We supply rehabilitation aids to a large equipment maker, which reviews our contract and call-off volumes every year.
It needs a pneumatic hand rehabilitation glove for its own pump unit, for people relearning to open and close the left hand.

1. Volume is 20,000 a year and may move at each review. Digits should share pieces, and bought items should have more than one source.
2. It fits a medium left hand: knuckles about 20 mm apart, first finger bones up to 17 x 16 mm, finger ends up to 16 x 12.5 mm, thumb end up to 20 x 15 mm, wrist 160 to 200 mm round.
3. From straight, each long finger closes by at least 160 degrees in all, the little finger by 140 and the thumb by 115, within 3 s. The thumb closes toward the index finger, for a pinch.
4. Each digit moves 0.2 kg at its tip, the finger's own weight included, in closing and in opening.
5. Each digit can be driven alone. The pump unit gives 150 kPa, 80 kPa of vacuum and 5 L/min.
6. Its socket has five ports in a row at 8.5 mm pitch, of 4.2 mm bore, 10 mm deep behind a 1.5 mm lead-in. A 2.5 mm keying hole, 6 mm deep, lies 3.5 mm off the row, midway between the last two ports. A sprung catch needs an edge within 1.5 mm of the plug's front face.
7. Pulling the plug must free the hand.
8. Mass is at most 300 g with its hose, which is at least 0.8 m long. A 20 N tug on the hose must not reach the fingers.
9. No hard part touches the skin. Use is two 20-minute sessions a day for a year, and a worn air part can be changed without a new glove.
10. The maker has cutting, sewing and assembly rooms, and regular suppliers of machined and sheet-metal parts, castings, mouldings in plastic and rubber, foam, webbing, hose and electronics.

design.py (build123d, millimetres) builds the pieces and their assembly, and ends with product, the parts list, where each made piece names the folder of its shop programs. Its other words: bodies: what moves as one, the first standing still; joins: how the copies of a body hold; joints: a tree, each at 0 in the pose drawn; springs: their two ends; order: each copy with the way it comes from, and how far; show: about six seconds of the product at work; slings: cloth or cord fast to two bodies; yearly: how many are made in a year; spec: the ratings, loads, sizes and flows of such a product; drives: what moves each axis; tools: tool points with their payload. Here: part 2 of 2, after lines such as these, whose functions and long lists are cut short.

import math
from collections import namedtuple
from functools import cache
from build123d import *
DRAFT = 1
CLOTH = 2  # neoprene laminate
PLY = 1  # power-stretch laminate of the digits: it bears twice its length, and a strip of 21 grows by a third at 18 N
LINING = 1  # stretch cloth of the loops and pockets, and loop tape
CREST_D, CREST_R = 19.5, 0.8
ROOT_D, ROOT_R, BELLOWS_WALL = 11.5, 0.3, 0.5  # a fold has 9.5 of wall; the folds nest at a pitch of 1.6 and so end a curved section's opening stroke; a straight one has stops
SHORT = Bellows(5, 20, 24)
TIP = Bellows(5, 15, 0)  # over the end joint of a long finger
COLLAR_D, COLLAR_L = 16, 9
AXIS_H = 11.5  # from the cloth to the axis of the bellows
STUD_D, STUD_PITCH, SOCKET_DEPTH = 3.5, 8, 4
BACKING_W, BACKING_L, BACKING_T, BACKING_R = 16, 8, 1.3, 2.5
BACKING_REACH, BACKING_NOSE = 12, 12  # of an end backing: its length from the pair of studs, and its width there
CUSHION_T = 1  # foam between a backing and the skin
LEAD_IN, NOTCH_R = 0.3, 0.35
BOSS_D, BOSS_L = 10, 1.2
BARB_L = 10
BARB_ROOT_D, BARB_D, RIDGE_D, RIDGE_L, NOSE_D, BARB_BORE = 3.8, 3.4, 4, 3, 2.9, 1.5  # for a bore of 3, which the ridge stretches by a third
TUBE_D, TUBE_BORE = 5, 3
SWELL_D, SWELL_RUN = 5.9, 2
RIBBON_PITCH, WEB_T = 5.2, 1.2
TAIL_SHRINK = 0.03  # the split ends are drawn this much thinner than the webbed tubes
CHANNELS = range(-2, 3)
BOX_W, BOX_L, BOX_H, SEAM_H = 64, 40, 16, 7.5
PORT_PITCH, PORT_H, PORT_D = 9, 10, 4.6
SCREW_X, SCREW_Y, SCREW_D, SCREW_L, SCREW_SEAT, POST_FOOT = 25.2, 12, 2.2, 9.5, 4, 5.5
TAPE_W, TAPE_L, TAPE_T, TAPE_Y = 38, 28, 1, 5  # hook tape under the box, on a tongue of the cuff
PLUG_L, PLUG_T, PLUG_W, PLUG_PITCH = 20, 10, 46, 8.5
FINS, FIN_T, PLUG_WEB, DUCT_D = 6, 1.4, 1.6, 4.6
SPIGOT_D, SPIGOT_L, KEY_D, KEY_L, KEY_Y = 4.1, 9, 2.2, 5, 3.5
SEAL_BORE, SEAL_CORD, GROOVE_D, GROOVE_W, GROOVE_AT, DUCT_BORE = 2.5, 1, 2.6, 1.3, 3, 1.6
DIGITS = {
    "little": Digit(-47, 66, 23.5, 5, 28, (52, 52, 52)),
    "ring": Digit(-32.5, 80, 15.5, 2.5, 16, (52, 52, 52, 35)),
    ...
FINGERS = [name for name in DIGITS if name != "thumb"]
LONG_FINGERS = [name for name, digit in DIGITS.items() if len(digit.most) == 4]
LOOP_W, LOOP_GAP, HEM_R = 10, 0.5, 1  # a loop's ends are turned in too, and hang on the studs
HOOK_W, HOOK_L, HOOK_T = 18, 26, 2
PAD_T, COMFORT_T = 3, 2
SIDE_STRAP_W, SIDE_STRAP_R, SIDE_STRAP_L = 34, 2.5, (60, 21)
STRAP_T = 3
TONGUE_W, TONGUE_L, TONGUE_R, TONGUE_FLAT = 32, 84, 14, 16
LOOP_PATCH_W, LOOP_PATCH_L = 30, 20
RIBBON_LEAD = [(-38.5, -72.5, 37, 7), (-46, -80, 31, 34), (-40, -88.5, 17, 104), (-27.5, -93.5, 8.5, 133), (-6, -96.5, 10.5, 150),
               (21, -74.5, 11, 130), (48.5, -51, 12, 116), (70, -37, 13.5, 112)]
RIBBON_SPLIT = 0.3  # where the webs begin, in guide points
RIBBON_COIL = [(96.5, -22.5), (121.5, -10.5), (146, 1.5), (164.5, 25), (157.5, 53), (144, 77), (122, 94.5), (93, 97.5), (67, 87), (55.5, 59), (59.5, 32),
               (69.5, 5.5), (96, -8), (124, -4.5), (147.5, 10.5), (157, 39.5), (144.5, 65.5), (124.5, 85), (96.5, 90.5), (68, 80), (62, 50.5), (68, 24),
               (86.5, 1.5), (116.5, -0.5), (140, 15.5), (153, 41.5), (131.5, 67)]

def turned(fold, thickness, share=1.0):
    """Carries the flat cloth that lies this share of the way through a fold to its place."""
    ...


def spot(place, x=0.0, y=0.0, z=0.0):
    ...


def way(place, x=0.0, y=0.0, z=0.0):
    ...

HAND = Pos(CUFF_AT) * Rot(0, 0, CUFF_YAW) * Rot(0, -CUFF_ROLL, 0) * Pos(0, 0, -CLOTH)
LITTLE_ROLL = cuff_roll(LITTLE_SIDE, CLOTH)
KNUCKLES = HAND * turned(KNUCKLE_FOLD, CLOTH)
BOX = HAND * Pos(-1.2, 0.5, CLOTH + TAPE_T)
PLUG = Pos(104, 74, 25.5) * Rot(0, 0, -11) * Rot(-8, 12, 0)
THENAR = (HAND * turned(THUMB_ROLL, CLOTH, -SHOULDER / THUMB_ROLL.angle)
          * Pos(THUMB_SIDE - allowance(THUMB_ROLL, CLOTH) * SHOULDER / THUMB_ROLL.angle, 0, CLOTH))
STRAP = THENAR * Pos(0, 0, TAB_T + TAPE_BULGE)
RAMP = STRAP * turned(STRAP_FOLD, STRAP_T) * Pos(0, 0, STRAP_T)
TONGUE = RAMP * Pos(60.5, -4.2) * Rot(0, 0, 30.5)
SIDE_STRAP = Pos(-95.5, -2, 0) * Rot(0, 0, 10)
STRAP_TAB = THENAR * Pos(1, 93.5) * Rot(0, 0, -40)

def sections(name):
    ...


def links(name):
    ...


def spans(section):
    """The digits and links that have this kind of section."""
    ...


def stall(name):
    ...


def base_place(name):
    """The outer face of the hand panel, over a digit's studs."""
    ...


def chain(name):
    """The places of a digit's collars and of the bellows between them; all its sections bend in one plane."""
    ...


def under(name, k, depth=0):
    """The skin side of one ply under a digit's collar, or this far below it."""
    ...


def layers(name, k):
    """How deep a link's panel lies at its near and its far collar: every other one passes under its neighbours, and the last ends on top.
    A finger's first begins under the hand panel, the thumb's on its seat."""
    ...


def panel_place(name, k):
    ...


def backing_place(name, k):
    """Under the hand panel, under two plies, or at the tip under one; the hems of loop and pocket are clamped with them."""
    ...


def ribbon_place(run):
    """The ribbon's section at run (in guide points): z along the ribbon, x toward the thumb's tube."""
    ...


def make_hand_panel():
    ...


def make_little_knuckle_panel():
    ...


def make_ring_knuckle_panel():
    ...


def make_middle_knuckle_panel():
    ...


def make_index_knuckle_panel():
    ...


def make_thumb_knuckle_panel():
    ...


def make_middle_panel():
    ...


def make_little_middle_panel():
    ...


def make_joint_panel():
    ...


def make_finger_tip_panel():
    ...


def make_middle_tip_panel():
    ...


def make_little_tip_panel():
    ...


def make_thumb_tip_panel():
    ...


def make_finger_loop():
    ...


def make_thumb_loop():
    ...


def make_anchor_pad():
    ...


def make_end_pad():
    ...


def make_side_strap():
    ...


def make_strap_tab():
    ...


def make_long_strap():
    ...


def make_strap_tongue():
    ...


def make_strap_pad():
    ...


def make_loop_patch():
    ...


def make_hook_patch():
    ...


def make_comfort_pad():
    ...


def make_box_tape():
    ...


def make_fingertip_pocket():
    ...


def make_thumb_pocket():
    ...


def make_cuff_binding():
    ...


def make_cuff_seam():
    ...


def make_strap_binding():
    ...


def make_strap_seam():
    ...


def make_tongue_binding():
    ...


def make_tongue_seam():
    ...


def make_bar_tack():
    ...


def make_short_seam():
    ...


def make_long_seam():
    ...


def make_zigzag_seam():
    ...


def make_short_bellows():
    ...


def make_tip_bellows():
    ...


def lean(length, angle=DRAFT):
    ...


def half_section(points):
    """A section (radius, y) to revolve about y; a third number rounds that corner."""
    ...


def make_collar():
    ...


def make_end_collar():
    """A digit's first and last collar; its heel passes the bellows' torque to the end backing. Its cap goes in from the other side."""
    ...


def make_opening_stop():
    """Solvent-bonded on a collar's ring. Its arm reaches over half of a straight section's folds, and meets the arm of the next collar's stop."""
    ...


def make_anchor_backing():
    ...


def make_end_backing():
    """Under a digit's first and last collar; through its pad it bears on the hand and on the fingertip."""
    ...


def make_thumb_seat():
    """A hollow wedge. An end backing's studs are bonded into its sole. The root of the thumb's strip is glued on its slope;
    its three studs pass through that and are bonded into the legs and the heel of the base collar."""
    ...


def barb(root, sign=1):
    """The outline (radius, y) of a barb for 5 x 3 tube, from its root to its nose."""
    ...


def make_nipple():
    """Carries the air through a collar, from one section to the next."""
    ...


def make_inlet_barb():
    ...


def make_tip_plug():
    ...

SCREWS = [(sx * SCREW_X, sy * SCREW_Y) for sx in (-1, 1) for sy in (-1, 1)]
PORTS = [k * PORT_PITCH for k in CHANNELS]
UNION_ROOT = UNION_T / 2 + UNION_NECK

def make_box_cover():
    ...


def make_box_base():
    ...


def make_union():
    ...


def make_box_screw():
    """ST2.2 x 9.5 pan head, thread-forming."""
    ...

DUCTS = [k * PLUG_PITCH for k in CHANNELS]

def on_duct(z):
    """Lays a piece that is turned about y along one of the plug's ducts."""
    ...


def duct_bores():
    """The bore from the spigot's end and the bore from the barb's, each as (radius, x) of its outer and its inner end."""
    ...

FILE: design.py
def make_plug():
    """Five ducts in a finned block: spigots for the pump unit's socket in front, barbs for the ribbon behind.
    The air pushes it out with 10 N; a sprung catch of that socket holds it behind its first fin"""
    face, spigot = -PLUG_L / 2, SPIGOT_D / 2
    tip, gap = face - SPIGOT_L, (PLUG_L - FINS * FIN_T) / (FINS - 1)
    front, rear = duct_bores()
    groove = [(spigot, tip + GROOVE_AT - GROOVE_W / 2 - lean(SEAL_CORD, 3)), (GROOVE_D / 2, tip + GROOVE_AT - GROOVE_W / 2, NOTCH_R / 2)]
    groove += [(radius, 2 * (tip + GROOVE_AT) - y, *corner_r) for radius, y, *corner_r in groove[::-1]]
    outside = half_section([(0, tip), (spigot - 2 * LEAD_IN, tip), (spigot, tip + 4 * LEAD_IN), *groove, (spigot, face + FIN_T / 2), (DUCT_D / 2, face + FIN_T / 2),
                            (DUCT_D / 2, -face - FIN_T / 2), (BARB_ROOT_D / 2, -face - FIN_T / 2), *barb(-face), (0, BARB_L - face)])
    duct = revolve(outside, Axis.Y)
    bore = revolve(half_section([(0, tip), *front, rear[0], (0, BARB_L - face)]), Axis.Y)
    with BuildPart() as plug:
        with BuildSketch(Plane.XZ):
            Rectangle(PLUG_L, PLUG_W)
        extrude(amount=PLUG_T / 2, both=True, taper=DRAFT)
        for side, length in ((1, PLUG_W + 2), (-1, PLUG_W - 2 * FIN_T)):  # the slots of the far side end in walls
            with BuildSketch(Plane.XZ.offset(side * PLUG_T / 2)):
                with GridLocations(gap + FIN_T, 0, FINS - 1, 1):
                    Rectangle(gap + lean(PLUG_T), length)
            extrude(amount=-side * (PLUG_T - PLUG_WEB) / 2, taper=DRAFT, mode=Mode.SUBTRACT)
        with Locations(*[on_duct(z) for z in DUCTS]):
            add(duct)
            add(bore, mode=Mode.SUBTRACT)
        with BuildSketch(Plane.YZ.offset(face + FIN_T / 2)):  # key: it stops a reversed plug with the seals in the ports' lead-in
            with Locations((KEY_Y, DUCTS[-1] - PLUG_PITCH / 2)):
                Circle(KEY_D / 2)
        extrude(amount=-KEY_L - FIN_T / 2, taper=DRAFT)
    return plug.part


def make_port_seal():
    with BuildPart() as seal:
        Torus((SEAL_BORE + SEAL_CORD) / 2, SEAL_CORD / 2)
    return seal.part


def tube_end(place, run, shrink):
    """The straight end of a tube along y, swollen where it sits on a barb."""
    outer, inner = TUBE_D / 2 - shrink, TUBE_BORE / 2 + shrink
    root, shank, ridge = [(radius - 0.05, y) for radius, y in barb(0)[:3]]
    end = BARB_L + SWELL_RUN
    profile = [root, (SWELL_D / 2, 0), (SWELL_D / 2, BARB_L - 1), (outer, end), (outer, run), (inner, run), (inner, BARB_L - 1), ridge,
               (shank[0], shank[1] - 1)]
    return place * revolve(half_section(profile), Axis.Y)


def tube_run(start, heading, end, arriving, shrink=0.0, pull=(1, 1)):
    """A free length of tube between two points."""
    with BuildPart() as tube:
        with BuildLine() as path:
            Spline(start, end, tangents=(heading, arriving), tangent_scalars=pull)
        with BuildSketch(Plane(start, z_dir=heading)):
            Circle(TUBE_D / 2 - shrink)
            Circle(TUBE_BORE / 2 + shrink, mode=Mode.SUBTRACT)
        sweep(path=path.line)
    return tube.part


PORT_RUN = BOX_L / 2 - UNION_ROOT + 0.5
BARB_RUN = BARB_L + SWELL_RUN + 0.5


def finger_tube(name):
    """From a union to a digit's inlet barb; drawn in the frame of the box."""
    port = Pos(PORTS[list(DIGITS).index(name)], UNION_ROOT, PORT_H)
    inlet = BOX.inverse() * chain(name)[0][0] * Rot(0, 0, 180) * Pos(0, COLLAR_L / 2 + BOSS_L)
    parts = [tube_end(port, PORT_RUN, 0), tube_end(inlet, BARB_RUN, 0),
             tube_run(spot(port, y=PORT_RUN), way(port, y=1), spot(inlet, y=BARB_RUN), way(inlet, y=-1), pull=(1.3, 1.2))]
    with BuildPart() as tube:
        add(parts[0].fuse(*parts[1:], tol=1e-3))
    return tube.part


def make_little_tube():
    return finger_tube("little")


def make_ring_tube():
    return finger_tube("ring")


def make_middle_tube():
    return finger_tube("middle")


def make_index_tube():
    return finger_tube("index")


def make_thumb_tube():
    return finger_tube("thumb")


def ribbon_tails(split, sign, ends, run):
    """The five single tubes into which an end of the ribbon is split."""
    tails = [tube_run(spot(split, k * RIBBON_PITCH), way(split, z=sign), spot(end, y=run), way(end, y=-1), TAIL_SHRINK) for k, end in zip(CHANNELS, ends)]
    return [tail.fuse(tube_end(end, run, TAIL_SHRINK), tol=1e-3) for tail, end in zip(tails, ends)]


def make_ribbon_hose():
    """Five webbed tubes, split at both ends; drawn where it lies."""
    spans, steps = len(RIBBON_LEAD) + len(RIBBON_COIL) - 3, 4
    with BuildSketch() as section:
        Rectangle((len(CHANNELS) - 1) * RIBBON_PITCH, WEB_T)
        with GridLocations(RIBBON_PITCH, 0, len(CHANNELS), 1):
            Circle(TUBE_D / 2)
    wires, lengths = [section.wire(), *[Pos(k * RIBBON_PITCH) * Wire.make_circle(TUBE_BORE / 2) for k in CHANNELS]], []
    for span in range(spans):
        start = max(span, RIBBON_SPLIT)
        places = [ribbon_place(start + (span + 1 - start) * k / steps) for k in range(steps + 1)]
        outside, *bores = (Solid.make_loft([place * wire for place in places]) for wire in wires)
        lengths.append(outside.cut(*bores))
    ports = [BOX * Pos(x, -UNION_ROOT, PORT_H) * Rot(0, 0, 180) for x in PORTS]
    ducts = [PLUG * on_duct(z) * Pos(0, PLUG_L / 2) for z in DUCTS]
    lengths[0] = lengths[0].fuse(*ribbon_tails(ribbon_place(RIBBON_SPLIT), -1, ports, PORT_RUN), glue=True)
    lengths[-1] = lengths[-1].fuse(*ribbon_tails(ribbon_place(spans), 1, ducts, BARB_RUN), glue=True)
    cross_area = Face(wires[0], wires[1:]).area
    skin = [side for length in lengths for side in length.faces() if not (side.inner_wires() and abs(side.area - cross_area) < 0.01)]
    with BuildPart() as ribbon:
        add(Solid(Shell(skin)), clean=False)
    return ribbon.part


# ---------------------------------------------------------------- assembly

LITTLE_FLAP = HAND * turned(LITTLE_ROLL, CLOTH)
HOOK_PATCHES = [  # each on the inner face of its flap or strap, so that it lands on the loop face
    LITTLE_FLAP * Pos(-120, 26, -HOOK_T) * Rot(0, 0, 90),
    SIDE_STRAP * Pos(HOOK_W / 2 + 1, 0, 2 * SIDE_STRAP_R + CLOTH - HOOK_T),
    TONGUE * Pos(0.5, -TONGUE_L / 2 - LOOP_PATCH_L - HOOK_W / 2, -STRAP_T - HOOK_T) * Rot(0, 0, 90),
]
BAR_TACKS = [STRAP * Pos(4.4, 66.5, STRAP_T) * Rot(0, 0, 25), RAMP * Pos(29.5, 20.5) * Rot(0, 0, 38)]
LONG_SEAMS = [SIDE_STRAP * Pos(10, 0, 2 * (SIDE_STRAP_R + CLOTH)) * Rot(0, 0, 90), *[TONGUE * Pos(0.5, -TONGUE_L / 2 - y, LINING) for y in (1.5, 4.5)]]


def loop_place(name):
    """Under the third collar, round the first bone of the finger."""
    return under(name, 2, PLY + LINING) * Pos(LOOP_GAP / 2, 0) * Rot(0, 0, -90)


def pocket_place(name):
    return under(name, -1) * Pos(0, DIGITS[name].nose) * Rot(0, 180, 0)


def tool_point(name):
    """The middle of the fingertip in its pocket."""
    return spot(pocket_place(name), y=-stall(name).pocket_width / 2, z=stall(name).pocket_depth / 2)


def end_collars(name):
    first, *_, last = chain(name)[0]
    return first, last * Rot(0, 0, 180)


ANCHORS = [backing_place(name, k) for name in DIGITS for k in links(name)[1:]]
ENDS = [backing_place(name, k) for name in DIGITS for k in (0, len(sections(name)))]
UNDER_BACKING = Pos(0, 0, -BACKING_T - CUSHION_T)

if __name__ == "__main__":
    collar, end_collar, stop, short, tip = make_collar(), make_end_collar(), make_opening_stop(), make_short_bellows(), make_tip_bellows()
    anchor_backing, end_backing, anchor_pad, end_pad = make_anchor_backing(), make_end_backing(), make_anchor_pad(), make_end_pad()
    nipple, inlet, tip_plug, union, screw, seal = make_nipple(), make_inlet_barb(), make_tip_plug(), make_union(), make_box_screw(), make_port_seal()
    middle_panel, joint_panel, tip_panel = make_middle_panel(), make_joint_panel(), make_finger_tip_panel()
    finger_pocket, loop, hook, tack, seam = make_fingertip_pocket(), make_finger_loop(), make_hook_patch(), make_bar_tack(), make_long_seam()
    assembly = Compound(children=[
        HAND * make_hand_panel(),  # Hand panel-1
        HAND * make_cuff_binding(),  # Cuff binding-1
        HAND * make_cuff_seam(),  # Cuff seam-1
        base_place("thumb") * make_thumb_seat(),  # Thumb seat-1
        KNUCKLES * Pos(0, 0, -PLY - BACKING_T - COMFORT_T) * make_comfort_pad(),  # Comfort pad-1
        panel_place("little", 0) * make_little_knuckle_panel(),  # Little knuckle panel-1
        panel_place("ring", 0) * make_ring_knuckle_panel(),  # Ring knuckle panel-1
        panel_place("middle", 0) * make_middle_knuckle_panel(),  # Middle knuckle panel-1
        panel_place("index", 0) * make_index_knuckle_panel(),  # Index knuckle panel-1
        panel_place("thumb", 0) * make_thumb_knuckle_panel(),  # Thumb knuckle panel-1
        panel_place("little", 1) * make_little_middle_panel(),  # Little middle panel-1
        *[panel_place(name, 1) * middle_panel for name in LONG_FINGERS],  # Middle panel
        panel_place("thumb", 1) * joint_panel,  # Thumb middle panel-1
        *[panel_place(name, 2) * joint_panel for name in LONG_FINGERS],  # Joint panel
        panel_place("little", 2) * make_little_tip_panel(),  # Little tip panel-1
        *[panel_place(name, 3) * tip_panel for name in ("ring", "index")],  # Finger tip panel
        panel_place("middle", 3) * make_middle_tip_panel(),  # Middle tip panel-1
        panel_place("thumb", 2) * make_thumb_tip_panel(),  # Thumb tip panel-1
        *[loop_place(name) * loop for name in FINGERS],  # Finger loop
        loop_place("thumb") * make_thumb_loop(),  # Thumb loop-1
        *[pocket_place(name) * finger_pocket for name in FINGERS],  # Fingertip pocket
        pocket_place("thumb") * make_thumb_pocket(),  # Thumb pocket-1
        *[place * collar for name in DIGITS for place in chain(name)[0][1:-1]],  # Collar
        *[place * end_collar for name in DIGITS for place in end_collars(name)],  # End collar
        *[place * stop for name, _ in spans(TIP) for place in (chain(name)[0][-2], end_collars(name)[1])],  # Opening stop
        *[place * anchor_backing for place in ANCHORS],  # Anchor backing
        *[place * end_backing for place in ENDS],  # End backing
        *[place * UNDER_BACKING * anchor_pad for place in ANCHORS],  # Anchor pad
        *[place * UNDER_BACKING * end_pad for place in [*ENDS[1::2], backing_place("thumb", 0)]],  # End pad
        *[chain(name)[1][k] * short for name, k in spans(SHORT)],  # Short bellows
        *[chain(name)[1][k] * tip for name, k in spans(TIP)],  # Tip bellows
        *[place * nipple for name in DIGITS for place in chain(name)[0][1:-1]],  # Nipple
        *[end_collars(name)[0] * inlet for name in DIGITS],  # Inlet barb
        *[end_collars(name)[1] * tip_plug for name in DIGITS],  # Tip plug
        BOX * make_little_tube(),  # Little tube-1
        BOX * make_ring_tube(),  # Ring tube-1
        BOX * make_middle_tube(),  # Middle tube-1
        BOX * make_index_tube(),  # Index tube-1
        BOX * make_thumb_tube(),  # Thumb tube-1
        BOX * Pos(0, TAPE_Y, -TAPE_T) * make_box_tape(),  # Box tape-1
        BOX * make_box_base(),  # Box base-1
        BOX * make_box_cover(),  # Box cover-1
        *[BOX * Pos(x, 0, PORT_H) * union for x in PORTS],  # Union
        *[BOX * Pos(x, y, SCREW_SEAT) * Rot(180, 0, 0) * screw for x, y in SCREWS],  # Box screw
        make_ribbon_hose(),  # Ribbon hose-1
        PLUG * make_plug(),  # Plug-1
        *[PLUG * Pos(GROOVE_AT - PLUG_L / 2 - SPIGOT_L, 0, z) * Rot(0, 90, 0) * seal for z in DUCTS],  # Port seal
        SIDE_STRAP * make_side_strap(),  # Side strap-1
        STRAP_TAB * make_strap_tab(),  # Strap tab-1
        STRAP * make_long_strap(),  # Long strap-1
        STRAP * make_strap_binding(),  # Strap binding-1
        STRAP * make_strap_seam(),  # Strap seam-1
        TONGUE * make_strap_pad(),  # Strap pad-1
        TONGUE * Pos(0, 0, PAD_T) * make_strap_tongue(),  # Strap tongue-1
        TONGUE * Pos(0, 0, PAD_T) * make_tongue_binding(),  # Tongue binding-1
        TONGUE * Pos(0, 0, PAD_T) * make_tongue_seam(),  # Tongue seam-1
        TONGUE * Pos(0.5, -(TONGUE_L + LOOP_PATCH_L) / 2) * make_loop_patch(),  # Loop patch-1
        *[place * hook for place in HOOK_PATCHES],  # Hook patch
        *[place * tack for place in BAR_TACKS],  # Bar tack
        *[place * seam for place in LONG_SEAMS],  # Long seam
        TONGUE * Pos(0, TONGUE_L / 2 - 12, PAD_T + CLOTH) * make_short_seam(),  # Short seam-1
        KNUCKLES * Pos(0, 0, CLOTH) * make_zigzag_seam(),  # Zigzag seam-1
    ])

# ---------------------------------------------------------------- product

BLACK, ORANGE = "#17171a fabric", "#ff9a2a fabric"


def made(name, material, finish, **more):
    return {name: {"folder": name.lower().replace(" ", "_"), "material": material, "finish": finish, **more}}


def bought(name, what, material, finish, **more):
    return {name: {"bought": what, "material": material, "finish": finish, **more}}


PIECES = [
    made("Hand panel", "fabric", BLACK),
    *[made(f"{name.title()} knuckle panel", "fabric", ORANGE if name in LONG_FINGERS else BLACK) for name in DIGITS],
    made("Thumb middle panel", "fabric", BLACK, folder="joint_panel"),
    *[made(f"{name} panel", "fabric", ORANGE) for name in ("Middle", "Little middle", "Joint", "Finger tip", "Middle tip", "Little tip", "Thumb tip")],
    *[made(name, "fabric", ORANGE) for name in ("Finger loop", "Thumb loop", "Fingertip pocket", "Thumb pocket", "Strap tab")],
    made("Side strap", "fabric", BLACK, inside=ORANGE),
    *[made(name, "fabric", BLACK) for name in ("Long strap", "Strap tongue", "Loop patch", "Hook patch", "Box tape")],
    *[made(name, "foam", "dark grey foam") for name in ("Comfort pad", "Anchor pad", "End pad", "Strap pad")],
    *[made(name, "LDPE", "#0e0e10 plastic", flexible=True) for name in ("Short bellows", "Tip bellows")],
    *[made(name, "ABS", "#343438 plastic") for name in ("Collar", "End collar", "Opening stop")],
    *[made(name, "ABS", "black plastic") for name in ("Thumb seat", "Anchor backing", "End backing", "Nipple", "Inlet barb", "Tip plug")],
    *[made(name, "ABS", "#2a282a plastic") for name in ("Box cover", "Box base")],
    *[made(name, "acetal (POM)", "black plastic") for name in ("Union", "Plug")],
    *[bought(name, f"elastic binding tape, {width} mm, by the metre", "fabric", "#222224 fabric")
      for name, width in (("Cuff binding", 16), ("Strap binding", 12), ("Tongue binding", 12))],
    *[bought(name, "polyester sewing thread, tex 60, by the cone", "fabric", "#0c0c0c fabric")
      for name in ("Bar tack", "Short seam", "Long seam", "Zigzag seam", "Cuff seam", "Strap seam", "Tongue seam")],
    *[bought(f"{name.title()} tube", "polyurethane air tube 5 x 3, by the metre", "TPU", "black plastic", tube=TUBE_D) for name in DIGITS],
    bought("Ribbon hose", "polyurethane ribbon tube, five times 5 x 3, by the metre", "TPU", "#1c1c1e plastic", tube=TUBE_D),
    {"Box screw": {"bought": f"TAPPING {SCREW_D}x{SCREW_L}"}, "Port seal": {"bought": f"ORING {SEAL_BORE}x{SEAL_CORD}"}},
]

# The air: the pump unit, which is left out, gives 150 kPa and 80 kPa of vacuum at 5 L/min through one valve for each digit, and
# vents all five when it is stopped or loses power. There is no electric part on the glove.
# Each channel: spigot - duct of the plug - one tube of the ribbon - union - finger tube - inlet barb - bellows and nipples by turns -
# tip plug. Every joint in it is a dry barb, so a section can be pulled off and changed. Five digits take a quarter of a litre for a stroke.
PRESSURE_KPA, STROKE_SECONDS, PAYLOAD_KG = 150, 3, 0.2
MEAN_R = (CREST_D + ROOT_D) / 4 - BELLOWS_WALL
THRUST = PRESSURE_KPA / 1000 * math.pi * MEAN_R**2  # N
# A fold that is drawn out by x pulls back with rate x + stiffening x^3, in N and mm. The fist is shut at about 60 kPa; the rest is grip.
FOLD_LAW = {SHORT: (1.75, 0.21), TIP: (1.35, 0.13)}
SHOW_OPEN, SHOW_FIST, SHOW_PINCH = -0.9, 0.8, {"thumb": 0.6, "index": 0.8}  # shares of the stroke


def joint_name(name, k):
    """On a long finger the second section lies over the first bone, and shares in the bend of knuckle and middle joint."""
    names = ("knuckle", "first bone", "middle joint", "end joint") if name in LONG_FINGERS else ("knuckle", "middle joint", "end joint")
    return f"{name} {names[k]}"


def copies(name):
    """The names of the copies on a digit."""
    n, title, long = list(DIGITS).index(name) + 1, name.title(), name in LONG_FINGERS
    before = sum(len(sections(other)) - 1 for other in list(DIGITS)[:n - 1])
    middles = lambda piece: [f"{piece}-{before + k}" for k in links(name)[1:]]
    base = "Hand panel-1" if name in FINGERS else "Thumb seat-1"
    link_panels = [f"{piece} panel-{LONG_FINGERS.index(name) + 1}" for piece in ("Middle", "Joint")] if long else [f"{title} middle panel-1"]
    tip_panel = {"ring": "Finger tip panel-1", "index": "Finger tip panel-2"}.get(name, f"{title} tip panel-1")
    return {
        "collars": [f"End collar-{2 * n - 1}", *middles("Collar"), f"End collar-{2 * n}"],
        "stops": [f"Opening stop-{2 * k + side}" for k, (other, _) in enumerate(spans(TIP)) if other == name for side in (1, 2)],
        "backings": [f"End backing-{2 * n - 1}", *middles("Anchor backing"), f"End backing-{2 * n}"],
        "pads": [*middles("Anchor pad"), f"End pad-{n}"],
        "bellows": [f"{'Tip' if section == TIP else 'Short'} bellows-{spans(section).index((name, k)) + 1}" for k, section in enumerate(sections(name))],
        "panels": [base, f"{title} knuckle panel-1", *link_panels, tip_panel],
        "barbs": [f"Inlet barb-{n}", *middles("Nipple"), f"Tip plug-{n}"],
        "loop": f"Finger loop-{n}" if name in FINGERS else "Thumb loop-1",
        "pocket": f"Fingertip pocket-{n}" if name in FINGERS else "Thumb pocket-1",
        "tube": f"{title} tube-1",
        "Union": f"Union-{n}",
    }


def link(name, k):
    return f"{name} {k}" if k else "hand"


def lever(name, k):
    """From a section's axis to the middle of its cloth."""
    return AXIS_H + (PLY + sum(layers(name, k))) / 2


def bone_depth(name, k):
    """From a section's axis to the wearer's joint, which lies in the middle of the loop or of the pocket."""
    padding = BACKING_T + CUSHION_T
    if sections(name)[k] == SHORT:
        return AXIS_H + 2 * PLY + (stall(name).loop_depth + padding) / 2
    return AXIS_H + PLY + (stall(name).pocket_depth + padding) / 2


def joint(name, k):
    """From straight to its greatest bend, which it reaches on a raised hand, clear of the table.
    The empty glove's cloth and bellows bend along their whole length"""
    section, start, depth = sections(name)[k], chain(name)[1][k], lever(name, k)
    bend = math.radians(section.angle)
    reach = (section.length / bend - depth) * math.tan(bend / 2) if bend else section.length / 2
    return {"name": joint_name(name, k), "type": "hinge", "on": link(name, k), "moves": link(name, k + 1), "at": spot(start, y=reach, z=-depth),
            "axis": way(start, x=-1), "range": [-section.angle, DIGITS[name].most[k] - section.angle], "flexes": copies(name)["bellows"][k],
            "lifted": True}


def return_spring(name, k):
    """A bellows is seated in a collar at each end, and brings its joint back to rest when the channel is vented."""
    near, far = chain(name)[0][k:k + 2]
    return {"copy": copies(name)["bellows"][k], "from": [link(name, k), spot(near, y=COLLAR_L / 2)], "to": [link(name, k + 1), spot(far, y=-COLLAR_L / 2)]}


def drive(name, k):
    """Rated on a hand at the greatest bend: the folds are drawn out about the wearer's joint, and only the cloth holds the thrust."""
    section, bend = sections(name)[k], math.radians(joint(name, k)["range"][1])
    (rate, stiffening), peak = FOLD_LAW[section], THRUST * lever(name, k) / 1000
    heights = [MEAN_R * math.cos(math.radians(angle)) for angle in range(0, 360, 30)]
    strokes = [(bone_depth(name, k) + height) * bend / section.folds for height in heights]
    spring = sum((rate * x + stiffening * x**3) * (lever(name, k) + height) for x, height in zip(strokes, heights)) / len(heights) / 1000
    return {"joint": joint_name(name, k), "by": [copies(name)["barbs"][k], copies(name)["bellows"][k]],
            "rated": round(peak - spring, 2), "peak": round(peak, 2), "speed": round(DIGITS[name].most[k] / STROKE_SECONDS)}


def put(*names, way, travel=30):
    return {"put": list(names), "from": way, "travel": travel}


def threaded(*names):
    return [{"put": [name], "in_place": "threaded"} for name in names]


def bound(edge):
    """Binding is folded over its edge as it is sewn"""
    return [{"put": [f"{edge} binding-1"], "in_place": "wound"}, *threaded(f"{edge} seam-1")]


def sewing_steps(name):
    """A digit's cloth is sewn complete before any stiff part is on it."""
    c, collars = copies(name), chain(name)[0]
    panels = [put(panel, way=way(collars[k], y=1), travel=20) for k, panel in enumerate(c["panels"][1:])]
    return [*panels, put(c["loop"], way=way(collars[2], z=-1), travel=4), put(c["pocket"], way=way(collars[-1], y=1, z=-1), travel=4)]


def actuator_steps(name):
    """Each collar's barb is bonded in first. In a jig that keeps the sections' curves in one plane, their necks are then pushed home
    from base to tip. The actuator is leak-tested before it goes on the glove."""
    c, collars = copies(name), chain(name)[0]
    seats = [*collars[:-1], end_collars(name)[1]]
    fitted = [{"group": f"{name} collar {k}", "steps": [{"put": [c["collars"][k]]}, put(c["barbs"][k], way=way(seat, y=1), travel=22)]}
              for k, seat in enumerate(seats)]
    for k, stop in zip((-2, -1), c["stops"]):
        fitted[k]["steps"].append(put(stop, way=way(seats[k], z=1)))
    steps = [{"put": [f"@{name} collar 0"]}]
    for k in links(name):
        steps += [put(c["bellows"][k], way=way(collars[k], y=1), travel=8), put(f"@{name} collar {k + 1}", way=way(collars[k + 1], y=1), travel=8)]
    up = way(collars[2 if name in FINGERS else 0], z=1)
    return [*fitted, {"group": f"{name} actuator", "steps": steps}, put(f"@{name} actuator", way=up, travel=40)]


def anchor_steps(name):
    """The backings are pressed up through the cloth into their collars, the tip's through the mouth of the pocket."""
    c, collars, steps = copies(name), chain(name)[0], []
    for k in reversed(range(1, len(collars))):
        back = stall(name).pocket_length - DIGITS[name].nose + BACKING_REACH + 1 if k == len(collars) - 1 else LOOP_W
        down, out = way(collars[k], z=-SOCKET_DEPTH - 2 * PLY - LINING), way(collars[k], y=-back)
        steps += [{"put": [piece], "path": [down, out]} for piece in (c["backings"][k], c["pads"][k - 1])]
    return [*steps, *[put(c["backings"][0], way=way(collars[0], z=-1), travel=8)] * (name in FINGERS)]


THUMB_BASE_PAD = f"End pad-{len(DIGITS) + 1}"

BODIES, JOINS, JOINTS, SLINGS, SPRINGS, DRIVES = {"hand": []}, [], [], [], [], []
for name in DIGITS:
    c, last = copies(name), len(sections(name))
    for k in links(name):
        BODIES[link(name, k + 1)] = [c["collars"][k + 1], c["barbs"][k + 1], c["backings"][k + 1], c["pads"][k], c["bellows"][k], c["panels"][k + 1]]
        JOINS += [[c["bellows"][k], grip, "press"] for grip in c["barbs"][k:k + 2]]
        JOINS += [[*c["panels"][k:k + 2], "sew" if k or name in FINGERS else "glue"], [c["pads"][k], c["backings"][k + 1], "glue"]]
        JOINTS.append(joint(name, k))
        SLINGS.append([c["panels"][k + 1], link(name, k), link(name, k + 1)])
        SPRINGS.append(return_spring(name, k))
        DRIVES.append(drive(name, k))
    BODIES[link(name, 2)].append(c["loop"])
    BODIES[link(name, last)].append(c["pocket"])
    for k, stop in zip((last - 1, last), c["stops"]):
        BODIES[link(name, k)].append(stop)
        JOINS.append([stop, c["collars"][k], "glue"])
    JOINS += [[*pair, "glue"] for pair in [*zip(c["collars"], c["barbs"]), *zip(c["collars"][1:], c["backings"][1:])]]
    JOINS += [[c["loop"], c["panels"][3 if name in FINGERS else 2], "sew"], [c["pocket"], c["panels"][-1], "sew"],
              [c["tube"], c["barbs"][0], "press"], [c["tube"], c["Union"], "press"], ["Ribbon hose-1", c["Union"], "press"]]
    stack = [c["backings"][0], "Comfort pad-1"] if name in FINGERS else ["Thumb seat-1", c["backings"][0], THUMB_BASE_PAD]
    JOINS += [[*pair, "glue"] for pair in zip([c["collars"][0], *stack], stack)]

JOINS += [
    *[[f"Port seal-{k + 1}", "Plug-1", "press"] for k in range(len(DUCTS))],
    ["Ribbon hose-1", "Plug-1", "press"], ["Box tape-1", "Box base-1", "glue"],
    ["Box tape-1", "Hand panel-1", "glue"],  # its hooks grip the loop face, and the box peels off for its screws
    *[[piece, "Hand panel-1", "sew"] for piece in ("Cuff binding-1", "Side strap-1", "Strap tab-1", "Hook patch-1")],
    ["Hook patch-2", "Side strap-1", "sew"], ["Strap binding-1", "Strap tab-1", "sew"],
    *[[piece, "Long strap-1", "sew"] for piece in ("Strap binding-1", "Loop patch-1", "Hook patch-3", "Bar tack-1", "Bar tack-2")],
    ["Strap pad-1", "Long strap-1", "glue"], ["Strap pad-1", "Strap tongue-1", "glue"], ["Strap tongue-1", "Strap binding-1", "sew"],
    ["Tongue binding-1", "Strap tongue-1", "sew"], ["Short seam-1", "Strap tongue-1", "sew"], ["Zigzag seam-1", "Hand panel-1", "sew"],
    *[[f"{edge} seam-1", f"{edge} binding-1", "sew"] for edge in ("Cuff", "Strap", "Tongue")],
    ["Long seam-1", "Side strap-1", "sew"], ["Long seam-2", "Loop patch-1", "sew"], ["Long seam-3", "Loop patch-1", "sew"],
]
BOX_UP, STRAP_UP = way(BOX, z=1), way(RAMP, z=1)
ORDER = [
    {"put": ["Hand panel-1"]},
    *[step for name in FINGERS for step in sewing_steps(name)],
    *threaded("Zigzag seam-1"),
    put("Hook patch-1", way=way(HAND, y=-1), travel=50),
    *bound("Cuff"),
    {"group": "side strap", "steps": [{"put": ["Side strap-1"]}, put("Hook patch-2", way=way(SIDE_STRAP, y=1)), *threaded("Long seam-1")]},
    put("@side strap", way=[-1, 0, 0], travel=45),
    put("Strap tab-1", way=way(THENAR, x=1, z=1)),
    put("Thumb seat-1", way=way(HAND, z=1)),
    *[put(piece, way=way(HAND, z=-1), travel=8) for piece in (copies("thumb")["backings"][0], THUMB_BASE_PAD)],
    {"group": "thumb stall", "steps": sewing_steps("thumb")},
    put("@thumb stall", way=way(chain("thumb")[0][0], z=1), travel=50),
    *[step for name in DIGITS for step in actuator_steps(name) + anchor_steps(name)],
    put("Comfort pad-1", way=way(KNUCKLES, z=-1), travel=12),
    # The tubes go on the unions while the box is open, since their swollen ends don't pass its ports
    {"group": "air line", "steps": [
        {"put": ["Box base-1"]}, put(*[copies(name)["Union"] for name in DIGITS], way=BOX_UP),
        *threaded(*[copies(name)["tube"] for name in DIGITS], "Ribbon hose-1"), put("Box cover-1", way=BOX_UP),
        put(*[f"Box screw-{k + 1}" for k in range(len(SCREWS))], way=-BOX_UP), put("Box tape-1", way=-BOX_UP, travel=10)]},
    put("@air line", way=BOX_UP, travel=50),  # the finger tubes bend aside and are then pushed on their barbs
    {"group": "plug", "steps": [{"put": ["Plug-1"]}, put(*[f"Port seal-{k + 1}" for k in range(len(DUCTS))], way=way(PLUG, x=-1))]},
    {"put": ["@plug"], "path": [way(PLUG, x=-BARB_L - 0.5), [0, -10, 60]]},
    {"group": "long strap", "steps": [
        {"put": ["Long strap-1"]}, put("Hook patch-3", way=-STRAP_UP), put("Strap pad-1", "Loop patch-1", way=STRAP_UP), *bound("Strap"),
        put("Strap tongue-1", way=STRAP_UP), *bound("Tongue"),
        *threaded("Bar tack-1", "Bar tack-2", "Short seam-1", "Long seam-2", "Long seam-3")]},
    put("@long strap", way=STRAP_UP, travel=50),
]


def pose(names, share):
    """A digit's sections share one channel, and so move together: this share of the way from rest to the fist (1) or to straight (-1)."""
    return {joint_name(name, k): round(abs(share) * joint(name, k)["range"][share > 0]) for name in names for k in links(name)}


product = {
    "name": "Pneumatic hand rehabilitation glove",
    "yearly": 20000,
    "pieces": {name: piece for entry in PIECES for name, piece in entry.items()},
    "bodies": BODIES,
    "joins": JOINS,
    "joints": JOINTS,
    "slings": SLINGS,
    "springs": SPRINGS,
    "drives": DRIVES,
    "tools": [{"on": copies(name)["pocket"], "at": tool_point(name), "payload_kg": PAYLOAD_KG} for name in DIGITS],
    "order": ORDER,
    "show": [
        {"move": pose(DIGITS, SHOW_OPEN), "seconds": 1.5},
        {"move": pose(FINGERS, SHOW_FIST), "seconds": 3},
        {"move": pose(["thumb"], SHOW_PINCH["thumb"]) | pose(["index"], SHOW_PINCH["index"]) | pose(["little", "ring", "middle"], 0), "seconds": 2.5},
    ],
    "spec": {
        "grams": 250,  # an estimate: 60 g of cloth, 15 g an actuator, 25 g of box, 12 g of plug and a metre of ribbon at 75 g
        "flows": [{"of": "air", "bar": PRESSURE_KPA / 100, "in": spot(PLUG, 1 - PLUG_L / 2 - SPIGOT_L, 0, z), "out": chain(name)[0][-1].position, "bore": 1.2}
                  for name, z in zip(DIGITS, DUCTS)],
    },
}
